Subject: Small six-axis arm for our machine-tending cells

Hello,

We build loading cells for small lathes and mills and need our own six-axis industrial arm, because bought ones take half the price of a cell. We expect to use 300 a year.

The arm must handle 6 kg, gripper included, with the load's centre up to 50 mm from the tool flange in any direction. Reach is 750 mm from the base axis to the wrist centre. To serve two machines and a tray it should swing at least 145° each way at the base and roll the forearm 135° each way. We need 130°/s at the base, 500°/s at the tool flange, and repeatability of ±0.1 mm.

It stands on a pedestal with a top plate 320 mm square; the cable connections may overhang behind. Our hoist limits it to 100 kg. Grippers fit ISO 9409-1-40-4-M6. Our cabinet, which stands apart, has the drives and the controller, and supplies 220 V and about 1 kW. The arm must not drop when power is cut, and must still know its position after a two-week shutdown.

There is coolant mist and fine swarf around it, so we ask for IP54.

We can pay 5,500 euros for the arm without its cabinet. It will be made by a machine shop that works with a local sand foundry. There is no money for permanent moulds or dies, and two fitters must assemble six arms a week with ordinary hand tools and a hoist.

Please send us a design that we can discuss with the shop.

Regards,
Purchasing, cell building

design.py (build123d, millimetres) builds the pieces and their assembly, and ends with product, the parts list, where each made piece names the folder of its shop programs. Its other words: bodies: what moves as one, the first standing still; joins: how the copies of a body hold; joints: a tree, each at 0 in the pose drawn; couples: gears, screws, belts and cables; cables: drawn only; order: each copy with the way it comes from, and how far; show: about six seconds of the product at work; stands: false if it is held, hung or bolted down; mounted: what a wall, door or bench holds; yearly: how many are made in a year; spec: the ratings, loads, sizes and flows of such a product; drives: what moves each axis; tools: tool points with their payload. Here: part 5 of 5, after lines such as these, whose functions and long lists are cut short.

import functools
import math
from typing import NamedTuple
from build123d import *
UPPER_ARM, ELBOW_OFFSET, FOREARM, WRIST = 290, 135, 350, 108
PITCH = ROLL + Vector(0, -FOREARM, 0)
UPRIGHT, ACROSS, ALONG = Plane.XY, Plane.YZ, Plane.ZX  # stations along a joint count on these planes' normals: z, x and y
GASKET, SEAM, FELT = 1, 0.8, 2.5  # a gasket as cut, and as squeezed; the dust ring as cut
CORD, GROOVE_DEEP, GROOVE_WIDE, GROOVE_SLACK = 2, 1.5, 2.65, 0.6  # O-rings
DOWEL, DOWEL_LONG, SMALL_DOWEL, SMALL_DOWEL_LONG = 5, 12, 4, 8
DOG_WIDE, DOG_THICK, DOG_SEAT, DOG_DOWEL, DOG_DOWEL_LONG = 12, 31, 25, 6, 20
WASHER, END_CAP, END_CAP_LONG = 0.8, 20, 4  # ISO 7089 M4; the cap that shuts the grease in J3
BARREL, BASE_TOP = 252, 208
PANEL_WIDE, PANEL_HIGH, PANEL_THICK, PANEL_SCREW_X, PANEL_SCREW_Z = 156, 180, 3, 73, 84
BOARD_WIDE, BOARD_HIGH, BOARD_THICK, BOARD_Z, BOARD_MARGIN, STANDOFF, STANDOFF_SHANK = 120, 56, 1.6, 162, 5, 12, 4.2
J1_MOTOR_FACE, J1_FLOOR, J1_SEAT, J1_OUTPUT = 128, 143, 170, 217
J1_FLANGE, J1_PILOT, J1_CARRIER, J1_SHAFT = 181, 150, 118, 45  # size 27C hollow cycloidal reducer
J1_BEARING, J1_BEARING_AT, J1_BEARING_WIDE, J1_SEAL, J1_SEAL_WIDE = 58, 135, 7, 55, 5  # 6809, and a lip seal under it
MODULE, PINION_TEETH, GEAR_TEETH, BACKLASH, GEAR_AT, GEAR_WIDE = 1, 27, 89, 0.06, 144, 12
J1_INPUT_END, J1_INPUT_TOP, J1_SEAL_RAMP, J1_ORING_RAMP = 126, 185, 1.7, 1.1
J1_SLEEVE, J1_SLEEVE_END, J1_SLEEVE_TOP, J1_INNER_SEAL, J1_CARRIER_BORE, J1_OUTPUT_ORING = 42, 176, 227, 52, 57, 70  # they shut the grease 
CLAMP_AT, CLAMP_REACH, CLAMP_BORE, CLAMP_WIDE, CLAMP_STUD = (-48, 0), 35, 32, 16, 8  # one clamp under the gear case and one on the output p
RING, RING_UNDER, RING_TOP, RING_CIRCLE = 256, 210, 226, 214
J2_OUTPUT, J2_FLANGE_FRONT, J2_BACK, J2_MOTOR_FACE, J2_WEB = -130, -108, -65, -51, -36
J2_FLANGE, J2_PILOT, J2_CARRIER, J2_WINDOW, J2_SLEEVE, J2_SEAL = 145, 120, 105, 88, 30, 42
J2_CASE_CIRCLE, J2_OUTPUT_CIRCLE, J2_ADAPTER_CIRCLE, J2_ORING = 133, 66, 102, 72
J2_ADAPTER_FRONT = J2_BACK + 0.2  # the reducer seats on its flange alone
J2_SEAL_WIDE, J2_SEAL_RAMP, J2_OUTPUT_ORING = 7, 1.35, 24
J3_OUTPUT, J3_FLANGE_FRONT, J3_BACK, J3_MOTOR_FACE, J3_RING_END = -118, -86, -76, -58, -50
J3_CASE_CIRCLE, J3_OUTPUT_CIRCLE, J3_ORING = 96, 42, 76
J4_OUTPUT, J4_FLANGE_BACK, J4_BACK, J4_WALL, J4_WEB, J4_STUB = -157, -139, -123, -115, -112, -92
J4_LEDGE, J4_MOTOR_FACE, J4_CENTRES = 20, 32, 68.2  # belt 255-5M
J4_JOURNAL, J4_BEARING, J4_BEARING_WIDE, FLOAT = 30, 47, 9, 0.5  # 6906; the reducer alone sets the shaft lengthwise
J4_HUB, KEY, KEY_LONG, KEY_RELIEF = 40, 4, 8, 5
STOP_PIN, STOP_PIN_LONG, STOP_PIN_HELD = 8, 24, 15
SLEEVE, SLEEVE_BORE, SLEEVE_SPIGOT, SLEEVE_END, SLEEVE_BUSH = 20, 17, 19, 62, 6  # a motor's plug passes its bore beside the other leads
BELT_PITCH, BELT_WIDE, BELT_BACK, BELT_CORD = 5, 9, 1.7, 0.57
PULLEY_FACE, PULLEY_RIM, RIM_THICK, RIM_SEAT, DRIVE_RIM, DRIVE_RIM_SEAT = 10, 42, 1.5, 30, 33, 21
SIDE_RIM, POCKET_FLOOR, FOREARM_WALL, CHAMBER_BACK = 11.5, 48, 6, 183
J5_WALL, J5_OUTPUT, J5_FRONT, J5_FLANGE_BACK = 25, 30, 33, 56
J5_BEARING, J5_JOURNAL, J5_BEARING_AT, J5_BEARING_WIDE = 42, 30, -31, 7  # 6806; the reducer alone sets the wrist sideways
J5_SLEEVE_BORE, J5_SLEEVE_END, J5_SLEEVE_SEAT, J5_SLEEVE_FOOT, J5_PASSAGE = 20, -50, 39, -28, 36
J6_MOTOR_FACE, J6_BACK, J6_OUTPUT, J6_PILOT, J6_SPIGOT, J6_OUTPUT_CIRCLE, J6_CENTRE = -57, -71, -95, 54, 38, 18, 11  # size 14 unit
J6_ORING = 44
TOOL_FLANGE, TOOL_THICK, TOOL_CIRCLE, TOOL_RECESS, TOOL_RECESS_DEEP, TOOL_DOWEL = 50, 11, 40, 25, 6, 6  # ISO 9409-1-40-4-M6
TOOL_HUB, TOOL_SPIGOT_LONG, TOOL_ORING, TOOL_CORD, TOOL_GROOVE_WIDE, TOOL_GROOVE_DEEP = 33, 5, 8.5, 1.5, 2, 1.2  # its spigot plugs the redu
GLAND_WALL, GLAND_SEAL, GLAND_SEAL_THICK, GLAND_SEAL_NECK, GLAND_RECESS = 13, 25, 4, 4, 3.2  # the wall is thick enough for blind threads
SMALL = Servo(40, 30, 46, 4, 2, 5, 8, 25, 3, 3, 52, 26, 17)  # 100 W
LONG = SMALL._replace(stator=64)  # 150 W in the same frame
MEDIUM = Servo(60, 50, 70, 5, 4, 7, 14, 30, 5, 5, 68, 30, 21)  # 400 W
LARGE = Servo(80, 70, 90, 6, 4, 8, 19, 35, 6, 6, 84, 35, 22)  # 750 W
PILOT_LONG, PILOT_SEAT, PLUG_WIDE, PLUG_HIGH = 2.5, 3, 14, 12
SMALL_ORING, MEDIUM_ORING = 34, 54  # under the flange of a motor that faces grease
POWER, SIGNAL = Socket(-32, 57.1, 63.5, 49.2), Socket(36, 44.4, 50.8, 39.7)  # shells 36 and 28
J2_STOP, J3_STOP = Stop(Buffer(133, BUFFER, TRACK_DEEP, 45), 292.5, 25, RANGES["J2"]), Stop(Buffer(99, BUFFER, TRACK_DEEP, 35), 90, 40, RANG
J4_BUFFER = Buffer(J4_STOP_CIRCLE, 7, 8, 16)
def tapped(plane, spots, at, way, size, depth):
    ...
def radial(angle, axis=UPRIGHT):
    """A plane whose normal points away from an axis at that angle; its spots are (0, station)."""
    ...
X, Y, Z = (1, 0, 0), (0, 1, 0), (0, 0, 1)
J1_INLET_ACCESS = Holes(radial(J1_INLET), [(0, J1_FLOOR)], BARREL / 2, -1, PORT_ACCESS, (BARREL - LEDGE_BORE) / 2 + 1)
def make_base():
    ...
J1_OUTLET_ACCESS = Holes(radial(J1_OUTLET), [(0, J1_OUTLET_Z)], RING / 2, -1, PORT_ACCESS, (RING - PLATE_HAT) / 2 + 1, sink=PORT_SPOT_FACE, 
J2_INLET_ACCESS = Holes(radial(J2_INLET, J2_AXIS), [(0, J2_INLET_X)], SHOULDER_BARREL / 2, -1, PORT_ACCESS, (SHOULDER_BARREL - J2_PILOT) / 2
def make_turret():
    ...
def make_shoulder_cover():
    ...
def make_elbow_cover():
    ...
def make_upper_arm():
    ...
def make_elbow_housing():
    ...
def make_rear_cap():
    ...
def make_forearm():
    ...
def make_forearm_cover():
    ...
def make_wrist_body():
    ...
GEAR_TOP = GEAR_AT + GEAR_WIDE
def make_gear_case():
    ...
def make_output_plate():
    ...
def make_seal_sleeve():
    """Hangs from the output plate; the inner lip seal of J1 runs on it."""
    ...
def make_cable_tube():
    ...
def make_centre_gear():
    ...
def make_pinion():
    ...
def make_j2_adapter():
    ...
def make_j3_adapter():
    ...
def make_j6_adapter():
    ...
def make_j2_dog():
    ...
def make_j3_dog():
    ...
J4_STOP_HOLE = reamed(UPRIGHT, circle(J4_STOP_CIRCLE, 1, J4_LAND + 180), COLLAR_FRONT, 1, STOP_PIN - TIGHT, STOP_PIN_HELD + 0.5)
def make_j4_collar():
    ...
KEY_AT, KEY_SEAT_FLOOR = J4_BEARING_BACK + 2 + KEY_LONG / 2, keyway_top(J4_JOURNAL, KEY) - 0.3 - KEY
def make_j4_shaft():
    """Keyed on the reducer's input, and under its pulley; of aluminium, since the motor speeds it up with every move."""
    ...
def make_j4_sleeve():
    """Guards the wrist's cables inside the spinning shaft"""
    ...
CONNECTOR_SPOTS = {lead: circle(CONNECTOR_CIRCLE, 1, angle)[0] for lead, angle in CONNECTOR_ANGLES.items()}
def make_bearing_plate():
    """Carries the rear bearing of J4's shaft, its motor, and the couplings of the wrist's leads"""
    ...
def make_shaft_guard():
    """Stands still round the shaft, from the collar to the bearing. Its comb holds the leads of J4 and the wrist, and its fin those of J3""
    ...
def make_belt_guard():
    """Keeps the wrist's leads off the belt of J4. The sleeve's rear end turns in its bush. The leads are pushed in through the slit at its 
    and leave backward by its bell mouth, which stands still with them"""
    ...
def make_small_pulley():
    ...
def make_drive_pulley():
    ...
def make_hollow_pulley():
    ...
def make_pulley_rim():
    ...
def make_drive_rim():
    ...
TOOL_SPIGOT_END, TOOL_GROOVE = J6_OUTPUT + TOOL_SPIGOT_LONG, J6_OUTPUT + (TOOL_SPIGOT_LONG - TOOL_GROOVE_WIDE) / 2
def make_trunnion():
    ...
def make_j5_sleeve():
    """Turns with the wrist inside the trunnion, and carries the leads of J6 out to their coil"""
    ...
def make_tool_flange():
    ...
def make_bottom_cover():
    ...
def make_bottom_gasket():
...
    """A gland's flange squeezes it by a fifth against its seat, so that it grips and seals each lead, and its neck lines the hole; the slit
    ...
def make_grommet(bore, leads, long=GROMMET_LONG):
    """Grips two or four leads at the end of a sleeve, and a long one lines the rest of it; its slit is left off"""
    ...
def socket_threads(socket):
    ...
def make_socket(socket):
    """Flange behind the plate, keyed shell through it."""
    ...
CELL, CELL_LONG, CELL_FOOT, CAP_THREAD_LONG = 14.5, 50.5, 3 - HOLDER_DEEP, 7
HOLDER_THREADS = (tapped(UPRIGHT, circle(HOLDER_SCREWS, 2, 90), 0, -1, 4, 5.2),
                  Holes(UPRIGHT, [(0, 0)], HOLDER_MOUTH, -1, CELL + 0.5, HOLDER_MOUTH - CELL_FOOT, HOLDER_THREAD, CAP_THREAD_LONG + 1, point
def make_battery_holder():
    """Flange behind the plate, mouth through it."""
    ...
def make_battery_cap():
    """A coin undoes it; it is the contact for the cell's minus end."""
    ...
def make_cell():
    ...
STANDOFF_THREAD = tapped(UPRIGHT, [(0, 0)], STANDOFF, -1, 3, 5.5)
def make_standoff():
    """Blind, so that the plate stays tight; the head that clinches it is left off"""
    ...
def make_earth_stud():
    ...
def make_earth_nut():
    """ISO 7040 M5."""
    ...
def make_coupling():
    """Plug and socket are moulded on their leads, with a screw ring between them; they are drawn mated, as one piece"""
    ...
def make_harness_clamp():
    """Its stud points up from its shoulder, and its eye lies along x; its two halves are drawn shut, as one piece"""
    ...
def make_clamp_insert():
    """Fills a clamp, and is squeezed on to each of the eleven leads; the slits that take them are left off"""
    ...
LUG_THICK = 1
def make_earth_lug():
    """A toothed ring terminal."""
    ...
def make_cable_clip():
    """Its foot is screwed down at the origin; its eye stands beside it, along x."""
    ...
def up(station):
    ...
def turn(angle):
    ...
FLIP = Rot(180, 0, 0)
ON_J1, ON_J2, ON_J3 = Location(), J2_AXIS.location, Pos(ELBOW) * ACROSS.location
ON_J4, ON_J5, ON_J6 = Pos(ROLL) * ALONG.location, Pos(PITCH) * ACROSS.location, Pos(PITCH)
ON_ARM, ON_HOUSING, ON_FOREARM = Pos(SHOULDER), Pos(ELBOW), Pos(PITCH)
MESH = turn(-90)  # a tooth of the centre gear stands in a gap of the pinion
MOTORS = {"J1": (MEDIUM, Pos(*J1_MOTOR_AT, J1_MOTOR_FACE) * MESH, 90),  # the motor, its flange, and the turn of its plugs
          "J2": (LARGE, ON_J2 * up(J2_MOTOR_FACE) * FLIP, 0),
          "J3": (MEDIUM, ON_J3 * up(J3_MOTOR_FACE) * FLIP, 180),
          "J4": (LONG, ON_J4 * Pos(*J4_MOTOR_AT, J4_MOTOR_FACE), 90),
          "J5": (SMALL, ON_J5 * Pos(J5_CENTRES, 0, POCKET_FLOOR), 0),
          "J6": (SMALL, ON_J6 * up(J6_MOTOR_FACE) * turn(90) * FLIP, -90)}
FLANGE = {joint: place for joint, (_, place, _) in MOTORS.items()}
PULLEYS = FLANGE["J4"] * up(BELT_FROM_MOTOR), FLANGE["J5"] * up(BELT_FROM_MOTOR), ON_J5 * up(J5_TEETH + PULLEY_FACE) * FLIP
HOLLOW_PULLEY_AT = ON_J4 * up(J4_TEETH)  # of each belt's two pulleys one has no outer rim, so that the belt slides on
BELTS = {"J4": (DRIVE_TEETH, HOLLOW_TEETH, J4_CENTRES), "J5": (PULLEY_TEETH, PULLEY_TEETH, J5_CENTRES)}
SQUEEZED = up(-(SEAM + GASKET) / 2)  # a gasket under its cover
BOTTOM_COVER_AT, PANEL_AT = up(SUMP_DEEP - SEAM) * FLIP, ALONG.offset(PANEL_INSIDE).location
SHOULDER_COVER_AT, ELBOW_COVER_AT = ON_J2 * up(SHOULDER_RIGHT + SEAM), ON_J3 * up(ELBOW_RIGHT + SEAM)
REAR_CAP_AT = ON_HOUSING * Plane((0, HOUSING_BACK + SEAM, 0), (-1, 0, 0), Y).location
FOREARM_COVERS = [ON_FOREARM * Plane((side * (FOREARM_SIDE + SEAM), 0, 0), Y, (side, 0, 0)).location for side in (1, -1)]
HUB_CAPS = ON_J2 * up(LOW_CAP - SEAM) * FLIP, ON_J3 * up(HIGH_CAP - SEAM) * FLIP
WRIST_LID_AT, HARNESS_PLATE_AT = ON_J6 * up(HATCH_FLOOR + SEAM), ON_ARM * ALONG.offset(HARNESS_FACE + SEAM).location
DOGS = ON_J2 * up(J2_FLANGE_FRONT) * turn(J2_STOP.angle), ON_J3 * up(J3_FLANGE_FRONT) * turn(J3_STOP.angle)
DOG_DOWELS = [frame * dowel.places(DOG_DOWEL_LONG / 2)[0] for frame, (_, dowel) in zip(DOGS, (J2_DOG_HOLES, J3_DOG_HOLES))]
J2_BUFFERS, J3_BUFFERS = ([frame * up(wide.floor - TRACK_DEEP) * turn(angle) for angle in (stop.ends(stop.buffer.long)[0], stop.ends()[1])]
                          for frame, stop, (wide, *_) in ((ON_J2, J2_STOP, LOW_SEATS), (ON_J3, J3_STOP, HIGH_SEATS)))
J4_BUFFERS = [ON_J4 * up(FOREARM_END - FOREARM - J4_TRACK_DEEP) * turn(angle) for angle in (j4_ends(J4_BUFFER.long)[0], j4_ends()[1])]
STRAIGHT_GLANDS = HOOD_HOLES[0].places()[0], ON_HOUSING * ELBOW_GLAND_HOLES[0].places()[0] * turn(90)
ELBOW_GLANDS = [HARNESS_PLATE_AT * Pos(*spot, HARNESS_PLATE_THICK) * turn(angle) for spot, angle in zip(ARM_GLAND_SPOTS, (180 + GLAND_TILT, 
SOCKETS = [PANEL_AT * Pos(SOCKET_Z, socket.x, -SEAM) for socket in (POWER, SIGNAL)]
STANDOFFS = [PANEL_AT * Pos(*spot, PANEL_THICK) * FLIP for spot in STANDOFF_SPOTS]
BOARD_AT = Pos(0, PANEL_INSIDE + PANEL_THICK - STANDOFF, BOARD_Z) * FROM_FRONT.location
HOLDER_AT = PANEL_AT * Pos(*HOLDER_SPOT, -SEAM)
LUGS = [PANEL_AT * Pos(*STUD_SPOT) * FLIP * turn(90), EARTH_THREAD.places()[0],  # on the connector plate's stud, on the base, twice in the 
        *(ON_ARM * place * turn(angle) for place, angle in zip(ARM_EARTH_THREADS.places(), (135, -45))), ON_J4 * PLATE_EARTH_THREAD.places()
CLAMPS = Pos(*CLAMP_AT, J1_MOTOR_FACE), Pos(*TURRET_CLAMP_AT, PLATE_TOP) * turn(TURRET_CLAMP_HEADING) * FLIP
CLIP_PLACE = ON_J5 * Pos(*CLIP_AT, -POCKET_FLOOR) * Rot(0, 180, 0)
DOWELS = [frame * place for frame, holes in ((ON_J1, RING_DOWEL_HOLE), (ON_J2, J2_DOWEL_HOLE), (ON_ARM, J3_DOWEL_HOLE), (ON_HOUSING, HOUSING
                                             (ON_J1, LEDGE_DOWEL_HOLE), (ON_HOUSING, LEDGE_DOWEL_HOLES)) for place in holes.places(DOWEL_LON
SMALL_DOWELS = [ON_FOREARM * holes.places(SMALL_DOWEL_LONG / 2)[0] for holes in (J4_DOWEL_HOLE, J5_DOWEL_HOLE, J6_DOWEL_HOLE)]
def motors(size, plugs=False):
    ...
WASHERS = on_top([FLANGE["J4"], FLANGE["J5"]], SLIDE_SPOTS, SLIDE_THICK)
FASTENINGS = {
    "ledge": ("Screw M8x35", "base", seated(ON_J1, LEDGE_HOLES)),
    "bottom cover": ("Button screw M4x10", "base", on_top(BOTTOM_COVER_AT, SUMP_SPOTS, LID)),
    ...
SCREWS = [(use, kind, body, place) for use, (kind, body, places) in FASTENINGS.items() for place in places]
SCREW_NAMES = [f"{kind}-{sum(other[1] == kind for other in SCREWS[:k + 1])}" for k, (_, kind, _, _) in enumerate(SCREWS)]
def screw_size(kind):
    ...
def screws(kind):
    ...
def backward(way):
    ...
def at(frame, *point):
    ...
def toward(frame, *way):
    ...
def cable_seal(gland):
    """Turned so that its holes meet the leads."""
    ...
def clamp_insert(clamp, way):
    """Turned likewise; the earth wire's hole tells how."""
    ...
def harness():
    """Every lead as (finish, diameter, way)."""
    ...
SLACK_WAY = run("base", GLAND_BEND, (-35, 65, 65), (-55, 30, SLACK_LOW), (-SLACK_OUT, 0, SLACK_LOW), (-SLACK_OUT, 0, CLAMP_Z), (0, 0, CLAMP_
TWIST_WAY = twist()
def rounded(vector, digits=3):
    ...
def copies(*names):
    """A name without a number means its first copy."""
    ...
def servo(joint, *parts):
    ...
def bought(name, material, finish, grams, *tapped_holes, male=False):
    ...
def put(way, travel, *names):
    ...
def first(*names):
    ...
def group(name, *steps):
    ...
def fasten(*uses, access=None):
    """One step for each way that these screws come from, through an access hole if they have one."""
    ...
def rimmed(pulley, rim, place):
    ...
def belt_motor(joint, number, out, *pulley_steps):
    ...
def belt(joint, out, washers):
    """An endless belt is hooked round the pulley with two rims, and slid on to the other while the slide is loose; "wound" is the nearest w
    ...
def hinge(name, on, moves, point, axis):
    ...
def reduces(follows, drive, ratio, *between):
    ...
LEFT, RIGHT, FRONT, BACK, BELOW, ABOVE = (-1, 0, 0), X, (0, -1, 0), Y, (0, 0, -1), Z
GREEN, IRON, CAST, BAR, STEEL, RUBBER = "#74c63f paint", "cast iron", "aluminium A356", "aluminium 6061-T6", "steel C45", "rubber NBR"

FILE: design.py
MADE = {"Base": (IRON, GREEN), "Turret": ("cast iron EN-GJS-400-15", GREEN), "Upper arm": (CAST, GREEN), "Elbow housing": (CAST, GREEN), "Forearm": (CAST, GREEN), "Wrist body": (CAST, GREEN),
        "Shoulder cover": (CAST, GREEN), "Elbow cover": (CAST, GREEN), "Rear cap": (CAST, GREEN), "Forearm cover": (CAST, GREEN), "J4 collar": (BAR, GREEN),
        "Gear case": (BAR, "aluminium"), "Output plate": (STEEL, "blackened steel"), "Cable tube": ("acetal (POM)", "white plastic"), "J4 sleeve": (BAR, "aluminium"),
        "Centre gear": ("alloy steel 42CrMo4", "steel"), "Pinion": ("alloy steel 42CrMo4", "steel"),
        "J2 adapter": (BAR, "aluminium"), "J3 adapter": (BAR, "aluminium"), "J6 adapter": (BAR, GREEN), "J4 shaft": (BAR, "aluminium"), "Bearing plate": (BAR, "aluminium"),
        "Small pulley": (BAR, "aluminium"), "Hollow pulley": (BAR, "aluminium"), "Pulley rim": (BAR, "aluminium"), "Trunnion": (STEEL, "blackened steel"), "Tool flange": (STEEL, "blackened steel"),
        "Bottom cover": ("steel DC01", "zinc steel"), "Connector plate": ("steel DC01", "zinc steel"), "Motor slide": ("mild steel S235", "zinc steel"), "Hub cap": ("aluminium 5052-H32", GREEN),
        **{f"{name} gasket": (RUBBER, "black rubber") for name in ("Bottom", "Connector", "Shoulder", "Elbow", "Rear", "Forearm", "Hub", "Harness", "Wrist")},
        "Harness plate": ("aluminium 5052-H32", GREEN), "Wrist lid": ("aluminium 5052-H32", GREEN), "Seal sleeve": (STEEL, "steel"), "J5 sleeve": (BAR, "aluminium"),
        "J2 dog": (STEEL, "blackened steel"), "J3 dog": (STEEL, "blackened steel"),
        "Dust ring": ("felt", "black felt"), "Encoder board": ("FR4", "green plastic"),
        "Drive pulley": (BAR, "aluminium"), "Drive rim": (BAR, "aluminium"), "Shaft guard": ("PA12", "white plastic"), "Belt guard": ("PA12", "white plastic")}
SERVOS = {SMALL: ("Small servo", 100, 0.32, 640), LONG: ("Long servo", 150, 0.48, 750), MEDIUM: ("Medium servo", 400, 1.27, 1700), LARGE: ("Large servo", 750, 2.39, 3100)}  # watts, N m, grams
REDUCERS = {"J1": ("hollow cycloidal reducer, size 27C, 36.57:1", ("case", 3000, J1_CASE_THREADS), ("carrier", 4800, J1_OUTPUT_THREADS), ("input", 550, J1_GEAR_THREADS)),
            "J2": ("cycloidal reducer, size 20E, 121:1, with a dowel hole in its flange", ("case", 1550), ("carrier", 3000, J2_OUTPUT_THREADS), ("input", 150)),
            "J3": ("strain wave reducer unit, size 25, 80:1, with a dowel hole in its flange", ("case", 880), ("flexspline", 420, J3_OUTPUT_THREADS), ("wave generator", 200)),
            "J4": ("hollow strain wave reducer unit, size 20, 50:1", ("case", 520, J4_CASE_THREADS), ("flexspline", 480), ("wave generator", 300)),
            "J5": ("flat strain wave reducer unit, size 20, 80:1", ("case", 390), ("flexspline", 200, J5_OUTPUT_THREADS), ("wave generator", 110)),
            "J6": ("strain wave reducer unit, size 14, 50:1", ("case", 300, NOSE_THREADS), ("flexspline", 90, J6_OUTPUT_THREADS), ("wave generator", 50))}
BEARINGS = {"J1": ("6809", J1_SHAFT, J1_BEARING, J1_BEARING_WIDE, 40), "J4": ("6906", J4_JOURNAL, J4_BEARING, J4_BEARING_WIDE, 50), "J5": ("6806", J5_JOURNAL, J5_BEARING, J5_BEARING_WIDE, 26)}
O_RINGS = {"J1": J1_PILOT - 2 * GROOVE_DEEP, "J1 motor": MEDIUM_ORING, "J1 output": J1_OUTPUT_ORING, "J2": J2_ORING, "J2 output": J2_OUTPUT_ORING, "J3": J3_ORING, "J3 motor": MEDIUM_ORING,
           "J6": J6_ORING, "J6 motor": SMALL_ORING}
CELL_HOLDER = "sealed panel holder for one AA cell, with screw cap, contact spring and solder tags"


def reducer(joint):
    return [f"{joint} {part[0]}" for part in REDUCERS[joint][1:]]


def bearing(joint):
    return f"{joint} bearing inner", f"{joint} bearing outer"


def bearing_ring(joint, inner):
    return make_bearing_ring(*BEARINGS[joint][1:4], inner)


PIECES = {name: {"folder": name.lower().replace(" ", "_"), "material": material, "finish": finish} for name, (material, finish) in MADE.items()}
for size, (name, watts, torque, grams) in SERVOS.items():
    unit = f"AC servo motor 220 V {watts} W, {torque} N m at 3000 rpm, 5000 rpm at most, with shaft seal, 24 V brake and 17-bit absolute encoder"
    PIECES |= {f"{name} stator": bought(unit, "steel", "black paint", 0.52 * grams), f"{name} rotor": bought(unit, "steel", "steel", 0.2 * grams, servo_end_thread(size)),
               f"{name} brake": bought(unit, "steel", "dark grey paint", 0.22 * grams), f"{name} encoder": bought(unit, "PBT-GF30", "black plastic", 0.06 * grams)}
for joint, (unit, *parts) in REDUCERS.items():
    PIECES |= {f"{joint} {part}": bought(unit, "steel", GREEN if (joint, part) == ("J6", "case") else "steel", *rest) for part, *rest in parts}
for joint, (number, *sizes, grams) in BEARINGS.items():
    PIECES |= {name: bought(f"ball bearing {number}-2RS, {' x '.join(map(str, sizes))}", "bearing steel 100Cr6", "steel", grams / 2) for name in bearing(joint)}
PIECES |= {f"{joint} O-ring": {"bought": f"ORING {d:g}x{CORD}"} for joint, d in O_RINGS.items()}
PIECES |= {kind: {"bought": "{} M{}x{}".format(*screw_size(kind))} for kind, _, _ in FASTENINGS.values()}
PIECES["Stop screw M12x16"]["finish"] = GREEN
PIECES |= {"Dowel": {"bought": f"ISO2338 {DOWEL}x{DOWEL_LONG}"}, "Small dowel": {"bought": f"ISO2338 {SMALL_DOWEL}x{SMALL_DOWEL_LONG}"}, "Tool O-ring": {"bought": f"ORING {TOOL_ORING}x{TOOL_CORD}"},
           "Key": bought(f"parallel key DIN 6885 A {KEY} x {KEY} x {KEY_LONG}", "steel", "steel", 1),
           "Dog dowel": {"bought": f"ISO2338 {DOG_DOWEL}x{DOG_DOWEL_LONG}"}, "Stop pin": bought(f"hardened dowel pin ISO 8734 {STOP_PIN} x {STOP_PIN_LONG}", "bearing steel 100Cr6", "steel", 9),
           **{f"{joint} buffer": bought(f"polyurethane buffer strip {b.wide} x {b.high}, {b.long} long, 95 Shore A", "TPU", "black rubber", 0.0012 * b.wide * b.high * b.long)
              for joint, b in (("J2", J2_STOP.buffer), ("J3", J3_STOP.buffer), ("J4", J4_BUFFER))},
           "Washer": {"bought": "ISO7089 M4"}, "Earth stud": {"bought": "STUD M5x12"}, "Earth nut": {"bought": "ISO7040 M5"},
           "Standoff": bought(f"blind self-clinching standoff M3 x {STANDOFF}", "steel", "zinc steel", 1, STANDOFF_THREAD),
           "End cap": bought(f"rubber-cased end cap {END_CAP} x {END_CAP_LONG}, NBR", RUBBER, "black rubber", 3),
           "Wrist connector": bought("moulded in-line power coupling M12, M-coded, 5 poles and leading earth, shielded, 630 V 8 A", "TPU", "black rubber", 30),
           "Encoder connector": bought("moulded in-line signal coupling M12, A-coded, 8 poles, shielded, 30 V 2 A", "TPU", "black rubber", 30),
           "J4 grommet": bought(f"slit cable grommet for four leads, {SLEEVE_BORE} mm", RUBBER, "black rubber", 2),
           "J5 grommet": bought(f"slit sleeved cable grommet for two leads, {J5_SLEEVE_BORE} mm", RUBBER, "black rubber", 4),
           "Harness clamp": bought(f"two-screw pipe clamp {CLAMP_BORE} mm on an M6 stud", "steel", "zinc steel", 55, tapped(UPRIGHT, [(0, 0)], 0, 1, 6, CLAMP_STUD), male=True),
           "Clamp insert": bought(f"slit strain-relief insert for eleven cables, {CLAMP_BORE} mm", RUBBER, "black rubber", 12),
           "J1 lip seal": bought(f"radial shaft seal {J1_SHAFT} x {J1_SEAL} x {J1_SEAL_WIDE}, NBR", RUBBER, "black rubber", 6),
           "J1 inner lip seal": bought(f"radial shaft seal {J1_SLEEVE} x {J1_INNER_SEAL} x {J1_SEAL_WIDE}, NBR", RUBBER, "black rubber", 5),
           "J2 lip seal": bought(f"radial shaft seal {J2_SLEEVE} x {J2_SEAL} x {J2_SEAL_WIDE}, NBR", RUBBER, "black rubber", 7),

           **{f"{joint} belt": bought(f"toothed belt HTD {belt_length(*sizes)}-5M-{BELT_WIDE}", "rubber CR", "black rubber", belt_length(*sizes) / 28) for joint, sizes in BELTS.items()},
           "Straight gland": bought("flanged conduit fitting, straight, for 25 mm conduit, IP66", "PA6", "black plastic", 15),
           "Elbow gland": bought("flanged conduit fitting, 90 degrees, for 25 mm conduit, IP66", "PA6", "black plastic", 25),
           "Cable seal": bought("slit sealing insert with a neck, for nine cables, 25 mm", RUBBER, "black rubber", 2),
           "Power socket": bought("circular socket MIL-DTL-5015 shell 36, 500 V, rear-release crimp contacts: 40 of size 16 for 13 A and 7 of size 12 for 23 A", "aluminium", "dark grey paint", 140, socket_threads(POWER)),
           "Encoder socket": bought("circular socket MIL-DTL-5015 shell 28, 26 pins, keyed W", "aluminium", "dark grey paint", 85, socket_threads(SIGNAL)),
           "Battery holder": bought(CELL_HOLDER, "PA6", "black plastic", 18, *HOLDER_THREADS),
           "Battery cap": bought(CELL_HOLDER, "brass C360", "nickel", 18, HOLDER_THREADS[1]._replace(tapped=CAP_THREAD_LONG), male=True),
           "Battery": bought("lithium thionyl chloride primary cell ER14505 (AA), 3.6 V 2.4 Ah", "steel", "purple plastic", 18),
           "Earth lug": bought("toothed ring terminal M5, 2.5 mm2", "copper", "tin", 2), "Cable clip": bought("screw-down cable clip, 10 mm", "PA6", "white plastic", 2)}

J4_WASHERS, J5_WASHERS = ([f"Washer-{k}" for k in range(start, start + 4)] for start in (1, 5))
ARM_BUFFERS, FOREARM_BUFFERS = ([f"{joint} buffer-{k}" for joint in joints for k in (1, 2)] for joints in (("J2", "J3"), ("J4",)))
WRIST_CONNECTORS = [f"{kind} connector-{k}" for kind in ("Wrist", "Encoder") for k in (1, 2)]
BODIES = {"base": [],
          "turret": ["Turret", "Output plate", "Seal sleeve", "Cable tube", "J1 carrier", "J1 output O-ring", "Dowel-1", "Dowel-5", "J2 adapter", "J2 lip seal", "J2 O-ring", "J2 case", "J2 dog", *servo("J2")[:3],
                     "Dog dowel-1", "Harness clamp-2", "Clamp insert-2", "Shoulder gasket", "Shoulder cover", "Straight gland-1", "Cable seal-1"],
          "upper arm": ["Upper arm", "J2 carrier", "J2 output O-ring", "J3 flexspline", "Dowel-2", "Dowel-3", "End cap", *ARM_BUFFERS, "Hub gasket-1", "Hub gasket-2", "Hub cap-1", "Hub cap-2",
                        "Earth lug-3", "Earth lug-4", "Harness gasket", "Harness plate", "Elbow gland-1", "Elbow gland-2", "Cable seal-3", "Cable seal-4"],
          "elbow": ["Elbow housing", "J3 adapter", "J3 O-ring", "J3 motor O-ring", "J3 case", "J3 dog", *servo("J3")[:3], "Elbow gasket", "Elbow cover", "Rear gasket", "Rear cap", "Straight gland-2", "Cable seal-2",
                    "Dog dowel-2", "Shaft guard", "Belt guard", "J4 collar", "Dowel-4", "Stop pin", "J4 case", "Bearing plate", "Dowel-7", "Dowel-8", "J4 bearing outer", "Motor slide-1", *servo("J4")[:3], "J4 belt", *J4_WASHERS, *WRIST_CONNECTORS, "Earth lug-5"],
          "forearm": ["Forearm", "J4 flexspline", "Small dowel-1", "J4 sleeve", "J4 grommet", *FOREARM_BUFFERS, "J5 case", "Trunnion", "J5 bearing inner", "Cable clip", "Motor slide-2", *servo("J5")[:3], "J5 belt", *J5_WASHERS,
                      "Forearm gasket-1", "Forearm gasket-2", "Forearm cover-1", "Forearm cover-2"],
          "wrist": ["Wrist body", "J5 flexspline", "Small dowel-2", "J5 bearing outer", "J5 sleeve", "J5 grommet", "J6 adapter", "J6 O-ring", "J6 motor O-ring", "J6 case", *servo("J6")[:3], "Wrist gasket", "Wrist lid"],
          "flange": ["Tool flange", "Tool O-ring", "Small dowel-3", "J6 flexspline"],
          "J1 input": ["J1 input", "Centre gear", "J1 bearing inner", "J1 inner lip seal"], "J1 rotor": [*servo("J1", "rotor"), "Pinion"],
          "J2 rotor": [*servo("J2", "rotor"), "J2 input"], "J3 rotor": [*servo("J3", "rotor"), "J3 wave generator"],
          "J4 input": ["J4 wave generator", "J4 shaft", "Key", "J4 bearing inner", "Hollow pulley"], "J4 rotor": [*servo("J4", "rotor"), "Drive pulley", "Drive rim"],
          "J5 input": ["J5 wave generator", "Small pulley-2", "Pulley rim"], "J5 rotor": [*servo("J5", "rotor"), "Small pulley-1"],
          "J6 rotor": [*servo("J6", "rotor"), "J6 wave generator"]}
GLANDS = [("Straight gland-1", LEFT), ("Straight gland-2", LEFT), ("Elbow gland-1", BACK), ("Elbow gland-2", BACK)]
# Each ball bearing is pressed by one ring only; its other ring slides.
PRESSED = [("J1 bearing inner", "J1 input"), ("J4 bearing inner", "J4 shaft"), ("J5 bearing outer", "Wrist body"), ("End cap", "J3 flexspline"), ("Earth stud", "Connector plate"),
           ("J1 lip seal", "Gear case"), ("J1 inner lip seal", "J1 input"), ("J2 lip seal", "J2 adapter"), ("Seal sleeve", "Output plate"), ("J4 sleeve", "Forearm"), ("J5 sleeve", "Wrist body"),
           ("J4 grommet", "J4 sleeve"), ("J5 grommet", "J5 sleeve"), *((name, "Bearing plate") for name in WRIST_CONNECTORS),
           *((f"Dowel-{k + 1}", name) for k, name in enumerate(("Output plate", "J2 carrier", "J3 flexspline", "J4 collar", "J1 carrier", "Gear case", "Bearing plate", "Bearing plate"))),
           ("Stop pin", "J4 collar"), ("Dog dowel-1", "J2 dog"), ("Dog dowel-2", "J3 dog"),
           *((f"Small dowel-{k + 1}", f"{joint} flexspline") for k, joint in enumerate(("J4", "J5", "J6"))),
           ("Drive rim", "Drive pulley"), ("Pulley rim", "Small pulley-2"), *((f"Standoff-{k}", "Connector plate") for k in (1, 2, 3, 4)), *((f"Cable seal-{k + 1}", gland) for k, (gland, _) in enumerate(GLANDS))]

ORDER = [
    first("Base"), put(ABOVE, 10, "Dust ring"),
    group("swivel", first(*reducer("J1")), put(BELOW, 45, "J1 O-ring"), put(ABOVE, 40, "J1 inner lip seal"), put(BELOW, 35, "Centre gear"), *fasten("centre gear"), put(BELOW, 20, *bearing("J1")),
          put(ABOVE, 15, "J1 output O-ring", "Dowel-5"), group("output plate", first("Output plate"), put(BELOW, 35, "Seal sleeve")), put(ABOVE, 50, "@output plate"), *fasten("J1 output"),
          put(ABOVE, 115, "Cable tube"), *fasten("cable tube"), put(ABOVE, 15, "Harness clamp-2"), put(toward(CLAMPS[1], *X), 20, "Clamp insert-2"),
          put(ABOVE, 15, "Dowel-1"), put(ABOVE, 80, "Turret"), *fasten("ring"),
          group("gear case", first("Gear case"), put(ABOVE, 45, "J1 lip seal"), put(BELOW, 15, "Dowel-6")), put(BELOW, 50, "@gear case"), *fasten("J1 case"),
          group("J1 motor", first(*servo("J1")), put(ABOVE, 30, "Pinion"), *fasten("pinion")), put(BELOW, 5, "J1 motor O-ring"), put(BELOW, 40, "@J1 motor"), *fasten("J1 motor")),
    put(ABOVE, 210, "@swivel"), *fasten("ledge"), *fasten("J1 inlet", access=J1_INLET_ACCESS), *fasten("J1 outlet", access=J1_OUTLET_ACCESS), *fasten("stop"),
    put(BELOW, 15, "Harness clamp-1"), put(LEFT, 20, "Clamp insert-1"), put(BACK, 70, "Earth lug-2"), *fasten("earth"),
    group("J2 adapter", first("J2 adapter"), put(RIGHT, 15, "J2 lip seal")), put(LEFT, 50, "@J2 adapter"),
    group("J2 reducer", first("J2 case", "J2 carrier"), put(RIGHT, 20, "J2 O-ring"), put(LEFT, 15, "Dowel-2", "J2 output O-ring")), put(LEFT, 50, "@J2 reducer"),
    group("J2 dog", first("J2 dog"), put(RIGHT, 15, "Dog dowel-1")), put(LEFT, 35, "@J2 dog"), *fasten("J2 case", "J2 dog", "J2 adapter"),
    *fasten("J2 inlet", access=J2_INLET_ACCESS),
    group("upper arm", first("Upper arm"), put(RIGHT, 50, *ARM_BUFFERS)), put(LEFT, 50, "@upper arm"), *fasten("J2 output", "J2 outlet"),
    group("elbow", first("Elbow housing"), group("J3 adapter", first("J3 adapter"), put(RIGHT, 5, "J3 motor O-ring")), put(LEFT, 20, "@J3 adapter"),
          group("J3 reducer", first(*reducer("J3")), put(RIGHT, 15, "J3 O-ring"), put(LEFT, 15, "Dowel-3")), put(LEFT, 20, "@J3 reducer"),
          group("J3 dog", first("J3 dog"), put(RIGHT, 15, "Dog dowel-2")), put(LEFT, 45, "@J3 dog"), *fasten("J3 case", "J3 dog"),
          put(RIGHT, 175, *servo("J3")), *fasten("J3 motor", "J3 input"), put(LEFT, 10, "End cap")),
    put(RIGHT, 60, "@elbow"), *fasten("J3 output", "arm plugs"),
    group("forearm", first("Forearm"), put(FRONT, 125, "Wrist body"), group("J5 reducer", first(*reducer("J5")), put(LEFT, 10, "Small dowel-2")), put(RIGHT, 45, "@J5 reducer"), *fasten("J5 case", "J5 output"),
          put(LEFT, 45, "J5 sleeve"), put(LEFT, 45, *bearing("J5")), put(LEFT, 45, "Trunnion"), *fasten("trunnion"), put(LEFT, 25, "Cable clip"), *fasten("clip"),
          group("J6 motor", first("J6 adapter"), put(ABOVE, 5, "J6 motor O-ring"), put(ABOVE, 30, *servo("J6")), *fasten("J6 motor")), put(BELOW, 120, "@J6 motor"),
          group("J6 reducer", first(*reducer("J6")), put(ABOVE, 10, "J6 O-ring"), put(BELOW, 10, "Small dowel-3")), put(BELOW, 25, "@J6 reducer"), *fasten("J6 case", "J6 input", "nose"),
          group("tool flange", first("Tool flange"), put(ABOVE, 10, "Tool O-ring")), put(BELOW, 15, "@tool flange"), *fasten("tool flange"),
          rimmed("Small pulley-2", "Pulley rim", PULLEYS[2]), put(RIGHT, 25, "@Small pulley-2"), *fasten("J5 pulley"), belt_motor("J5", 2, RIGHT, put(RIGHT, 25, "Small pulley-1")), put(RIGHT, 130, "@J5 motor"),
          *belt("J5", RIGHT, J5_WASHERS),
          put(BACK, 30, "J4 sleeve"), put(BACK, 15, *FOREARM_BUFFERS), group("J4 reducer", first(*reducer("J4")), put(FRONT, 10, "Small dowel-1")), put(BACK, 235, "@J4 reducer"), *fasten("J4 output"),
          group("collar", first("J4 collar"), put(BACK, 15, "Dowel-4"), put(FRONT, 20, "Stop pin")), put(BACK, 230, "@collar"), *fasten("J4 case"),
          put(BACK, 185, "J4 shaft"), *fasten("J4 shaft"), put(BACK, 185, "Shaft guard"), *fasten("shaft guard"), put(BACK, 45, *bearing("J4")), put(ABOVE, 5, "Key"),
          put(BACK, 35, "Hollow pulley"), *fasten("J4 pulley")),
    put(FRONT, 205, "@forearm"), *fasten("collar"), group("bearing plate", first("Bearing plate"), put(FRONT, 15, "Dowel-7", "Dowel-8")), put(BACK, 65, "@bearing plate"), *fasten("bearing plate"),
    belt_motor("J4", 1, BACK, rimmed("Drive pulley", "Drive rim", PULLEYS[0]), put(BACK, 25, "@Drive pulley")), put(BACK, 165, "@J4 motor"), *belt("J4", BACK, J4_WASHERS),
    put(BACK, 110, *WRIST_CONNECTORS), put(BACK, 50, "Earth lug-5"), *fasten("elbow earth"), put(BACK, 55, "Belt guard"), *fasten("belt guard"),
    {"put": copies("J4 grommet"), "path": [[0, -18, 0], [-80, 0, 0]]}, put(LEFT, 45, "J5 grommet"), put(ABOVE, 10, "Wrist gasket"), put(ABOVE, 10, "Wrist lid"), *fasten("wrist lid"),
    put(BACK, 105, "Earth lug-3", "Earth lug-4"), *fasten("arm earth"), put(BACK, 10, "Harness gasket"), put(BACK, 10, "Harness plate"), *fasten("harness plate"),
    *(step for k, (gland, out) in enumerate(GLANDS) for step in (group(f"gland {k + 1}", first(gland), put(-Vector(out), 10, f"Cable seal-{k + 1}")), put(out, 15, f"@gland {k + 1}"))),
    *fasten("hood gland", "elbow gland", "arm glands"),
    group("J2 motor", first(*servo("J2")), put(LEFT, 40, "J2 input"), *fasten("J2 input")), put(RIGHT, 225, "@J2 motor"), *fasten("J2 motor"),
    group("panel", first("Connector plate"), put(BACK, 15, "Standoff-1", "Standoff-2", "Standoff-3", "Standoff-4", "Earth stud"), put(FRONT, 15, "Connector gasket"),
          put(FRONT, 25, "Power socket", "Encoder socket"), put(FRONT, 25, "Battery holder"), *fasten("sockets"), put(FRONT, 15, "Earth lug-1"), put(FRONT, 15, "Earth nut"), put(FRONT, 10, "Encoder board"), *fasten("board")),
    put(BACK, 55, "@panel"), *fasten("connector plate"), put(BACK, 60, "Battery"), put(BACK, 15, "Battery cap"), put(BELOW, 10, "Bottom gasket"), put(BELOW, 10, "Bottom cover"), *fasten("bottom cover"),
    put(RIGHT, 20, "Shoulder gasket", "Elbow gasket", "Forearm gasket-1"), put(LEFT, 10, "Forearm gasket-2"), put(BACK, 10, "Rear gasket"), put(LEFT, 50, "Hub gasket-1", "Hub gasket-2"),
    put(RIGHT, 20, "Shoulder cover", "Elbow cover", "Forearm cover-1"), put(LEFT, 20, "Forearm cover-2"), put(BACK, 15, "Rear cap"), put(LEFT, 50, "Hub cap-1", "Hub cap-2"),
    *fasten("shoulder cover", "elbow cover", "forearm covers", "rear cap", "hub caps")]

if __name__ == "__main__":
    small_pulley, motor_slide, hub_cap, forearm_cover, forearm_gasket = make_small_pulley(), make_motor_slide(), make_hub_cap(), make_forearm_cover(), make_forearm_gasket()
    straight_gland, elbow_gland, seal, standoff, coupling = make_straight_gland(), make_elbow_gland(), make_cable_seal(), make_standoff(), make_coupling()
    dowel, short_dowel, dog_dowel = make_dowel(DOWEL, DOWEL_LONG), make_dowel(SMALL_DOWEL, SMALL_DOWEL_LONG), make_dowel(DOG_DOWEL, DOG_DOWEL_LONG)
    hub_gasket, earth_lug, washer, clamp, insert = make_hub_gasket(), make_earth_lug(), make_washer(), make_harness_clamp(), make_clamp_insert()
    assembly = Compound(children=[
        ON_J1 * make_base(),  # Base-1
        BOTTOM_COVER_AT * SQUEEZED * make_bottom_gasket(),  # Bottom gasket-1
        BOTTOM_COVER_AT * make_bottom_cover(),  # Bottom cover-1
        up((BASE_TOP + RING_UNDER - FELT) / 2) * make_dust_ring(),  # Dust ring-1
        PANEL_AT * SQUEEZED * make_connector_gasket(),  # Connector gasket-1
        PANEL_AT * make_connector_plate(),  # Connector plate-1
        SOCKETS[0] * make_socket(POWER),  # Power socket-1
        SOCKETS[1] * make_socket(SIGNAL),  # Encoder socket-1
        *[place * standoff for place in STANDOFFS],  # Standoff
        BOARD_AT * make_encoder_board(),  # Encoder board-1
        HOLDER_AT * make_battery_holder(),  # Battery holder-1
        HOLDER_AT * up(CELL_FOOT + CELL_LONG) * FLIP * make_cell(),  # Battery-1
        HOLDER_AT * make_battery_cap(),  # Battery cap-1
        LUGS[0] * up(-PANEL_THICK) * make_earth_stud(),  # Earth stud-1
        *[place * earth_lug for place in LUGS],  # Earth lug
        LUGS[0] * up(LUG_THICK) * make_earth_nut(),  # Earth nut-1
        *[place * clamp for place in CLAMPS],  # Harness clamp
        *[clamp_insert(place, way) * insert for place, way in zip(CLAMPS, (backward(SLACK_WAY), TWIST_WAY))],  # Clamp insert
        FLANGE["J1"] * up(GROOVE_DEEP / 2) * make_o_ring(MEDIUM_ORING),  # J1 motor O-ring-1
        ON_J1 * make_gear_case(),  # Gear case-1
        up(J1_BEARING_AT - J1_SEAL_WIDE) * make_lip_seal(J1_SHAFT, J1_SEAL, J1_SEAL_WIDE),  # J1 lip seal-1
        up(J1_BEARING_AT) * bearing_ring("J1", True),  # J1 bearing inner-1
        up(J1_BEARING_AT) * bearing_ring("J1", False),  # J1 bearing outer-1
        FLANGE["J1"] * up(-J1_MOTOR_FACE) * make_pinion(),  # Pinion-1
        MESH * make_centre_gear(),  # Centre gear-1
        MESH * make_j1_input(),  # J1 input-1
        ON_J1 * make_j1_case(),  # J1 case-1
        ON_J1 * make_j1_carrier(),  # J1 carrier-1
        up(J1_GROOVE + GROOVE_WIDE / 2) * make_o_ring(O_RINGS["J1"]),  # J1 O-ring-1
        ON_J1 * make_output_plate(),  # Output plate-1
        up(J1_OUTPUT - GROOVE_DEEP / 2) * make_o_ring(J1_OUTPUT_ORING),  # J1 output O-ring-1
        ON_J1 * make_seal_sleeve(),  # Seal sleeve-1
        up(J1_INPUT_TOP - J1_SEAL_WIDE) * make_lip_seal(J1_SLEEVE, J1_INNER_SEAL, J1_SEAL_WIDE),  # J1 inner lip seal-1
        ON_J1 * make_cable_tube(),  # Cable tube-1
        ON_J1 * make_turret(),  # Turret-1
        SHOULDER_COVER_AT * SQUEEZED * make_shoulder_gasket(),  # Shoulder gasket-1
        SHOULDER_COVER_AT * make_shoulder_cover(),  # Shoulder cover-1
        ON_J2 * make_j2_adapter(),  # J2 adapter-1
        ON_J2 * up(J2_MOTOR_FACE - PILOT_SEAT) * FLIP * make_lip_seal(J2_SLEEVE, J2_SEAL, J2_SEAL_WIDE),  # J2 lip seal-1
        ON_J2 * up((J2_BACK - GROOVE_DEEP + J2_ADAPTER_FRONT) / 2) * make_o_ring(J2_ORING),  # J2 O-ring-1
        ON_J2 * make_j2_case(),  # J2 case-1
        ON_J2 * make_j2_carrier(),  # J2 carrier-1
        ON_J2 * make_j2_input(),  # J2 input-1
        ON_ARM * make_upper_arm(),  # Upper arm-1
        ON_J2 * up(J2_OUTPUT + GROOVE_DEEP / 2) * make_o_ring(J2_OUTPUT_ORING),  # J2 output O-ring-1
        DOGS[0] * make_j2_dog(),  # J2 dog-1
        DOGS[1] * make_j3_dog(),  # J3 dog-1
        *[place * dog_dowel for place in DOG_DOWELS],  # Dog dowel
        *[place * make_buffer(J2_STOP.buffer) for place in J2_BUFFERS],  # J2 buffer
        *[place * make_buffer(J3_STOP.buffer) for place in J3_BUFFERS],  # J3 buffer
        HARNESS_PLATE_AT * SQUEEZED * make_harness_gasket(),  # Harness gasket-1
        HARNESS_PLATE_AT * make_harness_plate(),  # Harness plate-1
        ON_J3 * up(J3_OUTPUT) * make_end_cap(),  # End cap-1
        *[place * SQUEEZED * hub_gasket for place in HUB_CAPS],  # Hub gasket
        *[place * hub_cap for place in HUB_CAPS],  # Hub cap
        ON_J3 * make_j3_cup(),  # J3 flexspline-1
        ON_J3 * make_j3_wave(),  # J3 wave generator-1
        ON_J3 * make_j3_case(),  # J3 case-1
        ON_J3 * up(J3_BACK - GROOVE_DEEP / 2) * make_o_ring(J3_ORING),  # J3 O-ring-1
        ON_J3 * make_j3_adapter(),  # J3 adapter-1
        FLANGE["J3"] * up(GROOVE_DEEP / 2) * make_o_ring(MEDIUM_ORING),  # J3 motor O-ring-1
        ON_HOUSING * make_elbow_housing(),  # Elbow housing-1
        ELBOW_COVER_AT * SQUEEZED * make_elbow_gasket(),  # Elbow gasket-1
        ELBOW_COVER_AT * make_elbow_cover(),  # Elbow cover-1
        REAR_CAP_AT * SQUEEZED * make_rear_gasket(),  # Rear gasket-1
        REAR_CAP_AT * make_rear_cap(),  # Rear cap-1
        ON_J4 * make_bearing_plate(),  # Bearing plate-1
        ON_J4 * up(J4_LEDGE) * bearing_ring("J4", True),  # J4 bearing inner-1
        ON_J4 * up(J4_LEDGE) * bearing_ring("J4", False),  # J4 bearing outer-1
        PULLEYS[0] * make_belt(*BELTS["J4"]),  # J4 belt-1
        PULLEYS[0] * make_drive_pulley(),  # Drive pulley-1
        PULLEYS[0] * up(PULLEY_FACE) * make_drive_rim(),  # Drive rim-1
        HOLLOW_PULLEY_AT * make_hollow_pulley(),  # Hollow pulley-1
        ON_J4 * make_j4_shaft(),  # J4 shaft-1
        ON_J4 * radial(0).location * Pos(0, KEY_AT, KEY_SEAT_FLOOR) * make_key(),  # Key-1
        ON_J4 * make_j4_sleeve(),  # J4 sleeve-1
        ON_J4 * up(CHAMBER_BACK - FOREARM) * make_grommet(SLEEVE_BORE, 4),  # J4 grommet-1
        ON_J4 * make_shaft_guard(),  # Shaft guard-1
        ON_J4 * make_belt_guard(),  # Belt guard-1
        *[ON_J4 * Pos(*CONNECTOR_SPOTS[joint, 0]) * coupling for joint in ("J5", "J6")],  # Wrist connector
        *[ON_J4 * Pos(*CONNECTOR_SPOTS[joint, 1]) * coupling for joint in ("J5", "J6")],  # Encoder connector
        ON_J4 * make_j4_collar(),  # J4 collar-1
        ON_J4 * J4_STOP_HOLE.places(STOP_PIN_HELD)[0] * make_dowel(STOP_PIN, STOP_PIN_LONG),  # Stop pin-1
        *[place * make_buffer(J4_BUFFER) for place in J4_BUFFERS],  # J4 buffer
        ON_J4 * make_j4_case(),  # J4 case-1
        ON_J4 * make_j4_wave(),  # J4 wave generator-1
        ON_J4 * make_j4_hat(),  # J4 flexspline-1
        ON_FOREARM * make_forearm(),  # Forearm-1
        *[place * SQUEEZED * forearm_gasket for place in FOREARM_COVERS],  # Forearm gasket
        *[place * forearm_cover for place in FOREARM_COVERS],  # Forearm cover
        *[FLANGE[joint] * motor_slide for joint in ("J4", "J5")],  # Motor slide
        *[place * washer for place in WASHERS],  # Washer
        *[place * small_pulley for place in PULLEYS[1:]],  # Small pulley
        PULLEYS[2] * up(PULLEY_FACE) * make_pulley_rim(),  # Pulley rim-1
        ON_J5 * up(J5_TEETH) * make_belt(*BELTS["J5"]),  # J5 belt-1
        ON_J5 * make_j5_case(),  # J5 case-1
        ON_J5 * make_j5_wave(),  # J5 wave generator-1
        ON_J5 * make_j5_cup(),  # J5 flexspline-1
        ON_J5 * make_trunnion(),  # Trunnion-1
        ON_J5 * up(J5_BEARING_AT - J5_BEARING_WIDE) * bearing_ring("J5", True),  # J5 bearing inner-1
        ON_J5 * up(J5_BEARING_AT - J5_BEARING_WIDE) * bearing_ring("J5", False),  # J5 bearing outer-1
        CLIP_PLACE * make_cable_clip(),  # Cable clip-1
        ON_J5 * make_j5_sleeve(),  # J5 sleeve-1
        ON_J5 * up(J5_SLEEVE_END) * make_grommet(J5_SLEEVE_BORE, 2, J5_SLEEVE_FOOT - J5_SLEEVE_END),  # J5 grommet-1
        ON_J6 * make_wrist_body(),  # Wrist body-1
        ON_J6 * make_j6_adapter(),  # J6 adapter-1
        WRIST_LID_AT * SQUEEZED * make_wrist_gasket(),  # Wrist gasket-1
        WRIST_LID_AT * make_wrist_lid(),  # Wrist lid-1
        FLANGE["J6"] * up(GROOVE_DEEP / 2) * make_o_ring(SMALL_ORING),  # J6 motor O-ring-1
        ON_J6 * up(J6_BACK - GROOVE_DEEP / 2) * make_o_ring(J6_ORING),  # J6 O-ring-1
        ON_J6 * make_j6_case(),  # J6 case-1
        ON_J6 * turn(90) * make_j6_wave(),  # J6 wave generator-1
        ON_J6 * make_j6_cup(),  # J6 flexspline-1
        ON_J6 * make_tool_flange(),  # Tool flange-1
        ON_J6 * up(TOOL_GROOVE + TOOL_GROOVE_WIDE / 2) * make_o_ring(TOOL_ORING, TOOL_CORD),  # Tool O-ring-1
        *[place * straight_gland for place in STRAIGHT_GLANDS],  # Straight gland
        *[place * elbow_gland for place in ELBOW_GLANDS],  # Elbow gland
        *[cable_seal(gland) * up((GLAND_RECESS - GLAND_SEAL_THICK) / 2) * seal for gland in (*STRAIGHT_GLANDS, *ELBOW_GLANDS)],  # Cable seal
        *[place * dowel for place in DOWELS],  # Dowel
        *[place * short_dowel for place in SMALL_DOWELS],  # Small dowel
        *[place * make_stator(LARGE) for place in motors(LARGE)],  # Large servo stator
        *[place * make_rotor(LARGE) for place in motors(LARGE)],  # Large servo rotor
        *[place * make_brake(LARGE) for place in motors(LARGE)],  # Large servo brake
        *[place * make_encoder(LARGE) for place in motors(LARGE, plugs=True)],  # Large servo encoder
        *[place * make_stator(MEDIUM) for place in motors(MEDIUM)],  # Medium servo stator
        *[place * make_rotor(MEDIUM) for place in motors(MEDIUM)],  # Medium servo rotor
        *[place * make_brake(MEDIUM) for place in motors(MEDIUM)],  # Medium servo brake
        *[place * make_encoder(MEDIUM) for place in motors(MEDIUM, plugs=True)],  # Medium servo encoder
        *[place * make_stator(LONG) for place in motors(LONG)],  # Long servo stator
        *[place * make_rotor(LONG) for place in motors(LONG)],  # Long servo rotor
        *[place * make_brake(LONG) for place in motors(LONG)],  # Long servo brake
        *[place * make_encoder(LONG) for place in motors(LONG, plugs=True)],  # Long servo encoder
        *[place * make_stator(SMALL) for place in motors(SMALL)],  # Small servo stator
        *[place * make_rotor(SMALL) for place in motors(SMALL)],  # Small servo rotor
        *[place * make_brake(SMALL) for place in motors(SMALL)],  # Small servo brake
        *[place * make_encoder(SMALL) for place in motors(SMALL, plugs=True)],  # Small servo encoder
        *screws("Screw M2x6"),  # Screw M2x6
        *screws("Screw M3x8"),  # Screw M3x8
        *screws("Screw M3x10"),  # Screw M3x10
        *screws("Screw M3x12"),  # Screw M3x12
        *screws("Screw M3x16"),  # Screw M3x16
        *screws("Screw M3x25"),  # Screw M3x25
        *screws("Screw M4x10"),  # Screw M4x10

        *screws("Screw M4x12"),  # Screw M4x12
        *screws("Screw M4x16"),  # Screw M4x16
        *screws("Screw M4x20"),  # Screw M4x20
        *screws("Screw M5x12"),  # Screw M5x12
        *screws("Screw M5x16"),  # Screw M5x16
        *screws("Screw M5x20"),  # Screw M5x20
        *screws("Screw M5x25"),  # Screw M5x25
        *screws("Screw M5x50"),  # Screw M5x50
        *screws("Screw M6x20"),  # Screw M6x20
        *screws("Screw M6x25"),  # Screw M6x25
        *screws("Screw M6x40"),  # Screw M6x40
        *screws("Screw M6x50"),  # Screw M6x50
        *screws("Screw M8x25"),  # Screw M8x25
        *screws("Screw M8x30"),  # Screw M8x30
        *screws("Screw M8x35"),  # Screw M8x35
        *screws("Screw M10x30"),  # Screw M10x30
        *screws("Button screw M3x6"),  # Button screw M3x6
        *screws("Button screw M3x8"),  # Button screw M3x8
        *screws("Button screw M4x8"),  # Button screw M4x8
        *screws("Button screw M4x10"),  # Button screw M4x10
        *screws("Button screw M5x12"),  # Button screw M5x12
        *screws("Earth screw M5x10"),  # Earth screw M5x10
        *screws("Grease plug M8x10"),  # Grease plug M8x10
        *screws("Set screw M3x6"),  # Set screw M3x6
        *screws("Set screw M4x5"),  # Set screw M4x5
        *screws("Set screw M5x5"),  # Set screw M5x5
        *screws("Stop screw M12x16"),  # Stop screw M12x16
    ])

product = {
    "name": "T750 six-axis industrial arm",
    "yearly": 300,
    "pieces": PIECES,
    "bodies": {body: copies(*names) + [name for name, screw in zip(SCREW_NAMES, SCREWS) if screw[2] == body] for body, names in (BODIES | {"base": ["Base"]}).items()},
    "joins": [*([*copies(*pair), "press"] for pair in PRESSED), ["Dust ring-1", "Base-1", "glue"], *([name, "Upper arm-1", "glue"] for name in ARM_BUFFERS),
              *([name, "Forearm-1", "glue"] for name in FOREARM_BUFFERS), *([f"Harness clamp-{k}", f"Clamp insert-{k}", "clamp"] for k in (1, 2))],
    "joints": [hinge("J1", "base", "turret", (0, 0, J1_OUTPUT), Z),
               hinge("J2", "turret", "upper arm", at(ON_J2, 0, 0, J2_OUTPUT), X),
               hinge("J3", "upper arm", "elbow", at(ON_J3, 0, 0, J3_OUTPUT), X),
               hinge("J4", "elbow", "forearm", at(ON_J4, 0, 0, J4_OUTPUT), Y),
               hinge("J5", "forearm", "wrist", PITCH, X),
               hinge("J6", "wrist", "flange", at(ON_J6, 0, 0, J6_OUTPUT), Z),
               hinge("J1 input", "base", "J1 input", (0, 0, GEAR_TOP), Z),
               hinge("J4 input", "elbow", "J4 input", at(ON_J4, 0, 0, J4_BACK), Y),
               hinge("J5 input", "forearm", "J5 input", at(ON_J5, 0, 0, J5_FLANGE_BACK), X),
               *(hinge(f"{joint} rotor", on, f"{joint} rotor", FLANGE[joint].position, axis) for joint, on, axis in zip(MOTORS, BODIES, (Z, X, X, Y, X, Z)))],
    "couples": [reduces("J1 input", "J1", 36.57, "J1 input", "J1 carrier"),
                {"follows": "J1 rotor", "drive": "J1 input", "ratio": -GEAR_TEETH / PINION_TEETH, "between": ["Pinion-1", "Centre gear-1"]},
                reduces("J2 rotor", "J2", 121, "J2 input", "J2 carrier"),
                reduces("J3 rotor", "J3", 80, "J3 wave generator", "J3 case"),
                reduces("J4 input", "J4", -50, "J4 wave generator", "J4 flexspline"),
                {"follows": "J4 rotor", "drive": "J4 input", "between": ["Drive pulley-1", "Hollow pulley-1"], "belt": "J4 belt-1"},
                reduces("J5 input", "J5", -80, "J5 wave generator", "J5 flexspline"),
                {"follows": "J5 rotor", "drive": "J5 input", "between": ["Small pulley-1", "Small pulley-2"], "belt": "J5 belt-1"},
                reduces("J6 rotor", "J6", -50, "J6 wave generator", "J6 flexspline")],
    # J4: belt and reducer give 80.6:1. Its 18 N m and the drag of seals and bearings take 0.43 of the motor's 0.48 N m; reaching full speed in 0.2 s with 6 kg takes 0.12.
    "drives": [{"joint": joint, "by": servo(joint, "stator", "rotor"), "rated": rated, "peak": peak, "speed": speed, "brake": True}
               for joint, (rated, peak, speed) in zip(MOTORS, ((120, 360, 148), (167, 412, 148), (63, 137, 222), (18, 50, 222), (18, 43, 222), (5.4, 18, 560)))],
    "tools": [{"on": "Tool flange-1", "at": rounded(PITCH - (0, 0, WRIST)), "payload_kg": 6}],
    # Rails, all from the controller's cabinet (220 V, 1 kW), which is left out with its six servo drives, pendant and stop buttons:
    #   motors    drives J1 to J6, 3 x 200 V; rated/peak 2.8/8.4 A (J1, J3), 4.8/14.4 A (J2), 1.6/4.8 A (J4), 1.1/3.3 A (J5, J6); power socket, J2's phases on 23 A contacts and the others on 13 A;
    #             screened orange leads with phases of 0.75 mm2 (J1 to J3) or 0.3 mm2; each screen runs from the motor's plug to a contact of its own, earthed in the cabinet
    #   brakes    24 V, 0.3 to 0.5 A each, from the drives' brake relays; power socket, a pair of 0.3 mm2 in each orange lead; spring-applied when it is cut
    #   encoders  5 V, 0.15 A each, and RS-485 to each drive; encoder socket, grey trunk, encoder board, green shielded leads of 3 x 2 x 0.14 mm2
    #   screens   each encoder lead's on pin 7 of its plug; the board joins them, through its standoffs, to the earthed connector plate, and through a yellow drain wire to the trunk's screen and the socket's shell
    #   backup    3.6 V, 0.3 mA, from the cell in the base through the board's diode and resistor to all six encoders
    #   earth     three 23 A contacts of the power socket, and yellow wires of 2.5 mm2: to the connector plate, to the base, and to the upper arm and on to the elbow's bearing plate;
    #             a core of 0.75 mm2 in each orange lead earths its motor and the link that this is screwed to, 0.08 ohm at the wrist
    # Each lead of J5 and J6 parts at a coupling of its own, so that the belt of J4 and the forearm can come off. The cell is changed from outside, with the cabinet on.
    # All leads are made up and tested on the bench. The wrist's go through the sleeves by their motor plugs; the others go in from the elbow by their base ends,
    # which are crimped contacts that clip into the power socket, or small keyed plugs for the board.
    # The leads that twist at J1 and J4 are rated for 360 degrees a metre, and greased. The shaft guard's clips are filled before the bearing plate goes in.
    # The turret's clamp is shut through the shoulder, so J2's motor goes in after the harness; until then the arm lies on a trestle.
    # The two channels of the stop circuit open the cabinet's contactors, which cuts the motor and brake rails.
    "cables": [{"d": d, "finish": finish, "through": [[body, rounded(point), rounded(heading, 4)] for body, point, heading in way]} for finish, d, way in harness()],
    "order": ORDER,
    "show": [{"move": {"J1": -50, "J2": 45, "J3": -10, "J5": -35, "J6": 90}, "seconds": 1.2},
             {"move": {"J2": 62, "J3": -12, "J5": -50}, "seconds": 0.6},
             {"move": {"J2": 15, "J3": -25, "J5": 10}, "seconds": 0.8},
             {"move": {"J1": 120, "J2": 30, "J3": -30, "J4": 90, "J5": -70, "J6": -180}, "seconds": 1.8},
             {"move": {"J2": 50, "J3": -55, "J4": -60, "J5": -140}, "seconds": 1.1},
             {"move": {"J1": 0, "J2": 0, "J3": 0, "J4": 0, "J5": 0, "J6": 0}, "seconds": 1.6}],
    "spec": {"grams": 85000, "volts": 220, "watts": 1000, "mates": [["Tool flange-1", f"PCD {TOOL_CIRCLE}"]]},
    "stands": False,
    "mounted": ["Base-1"]}
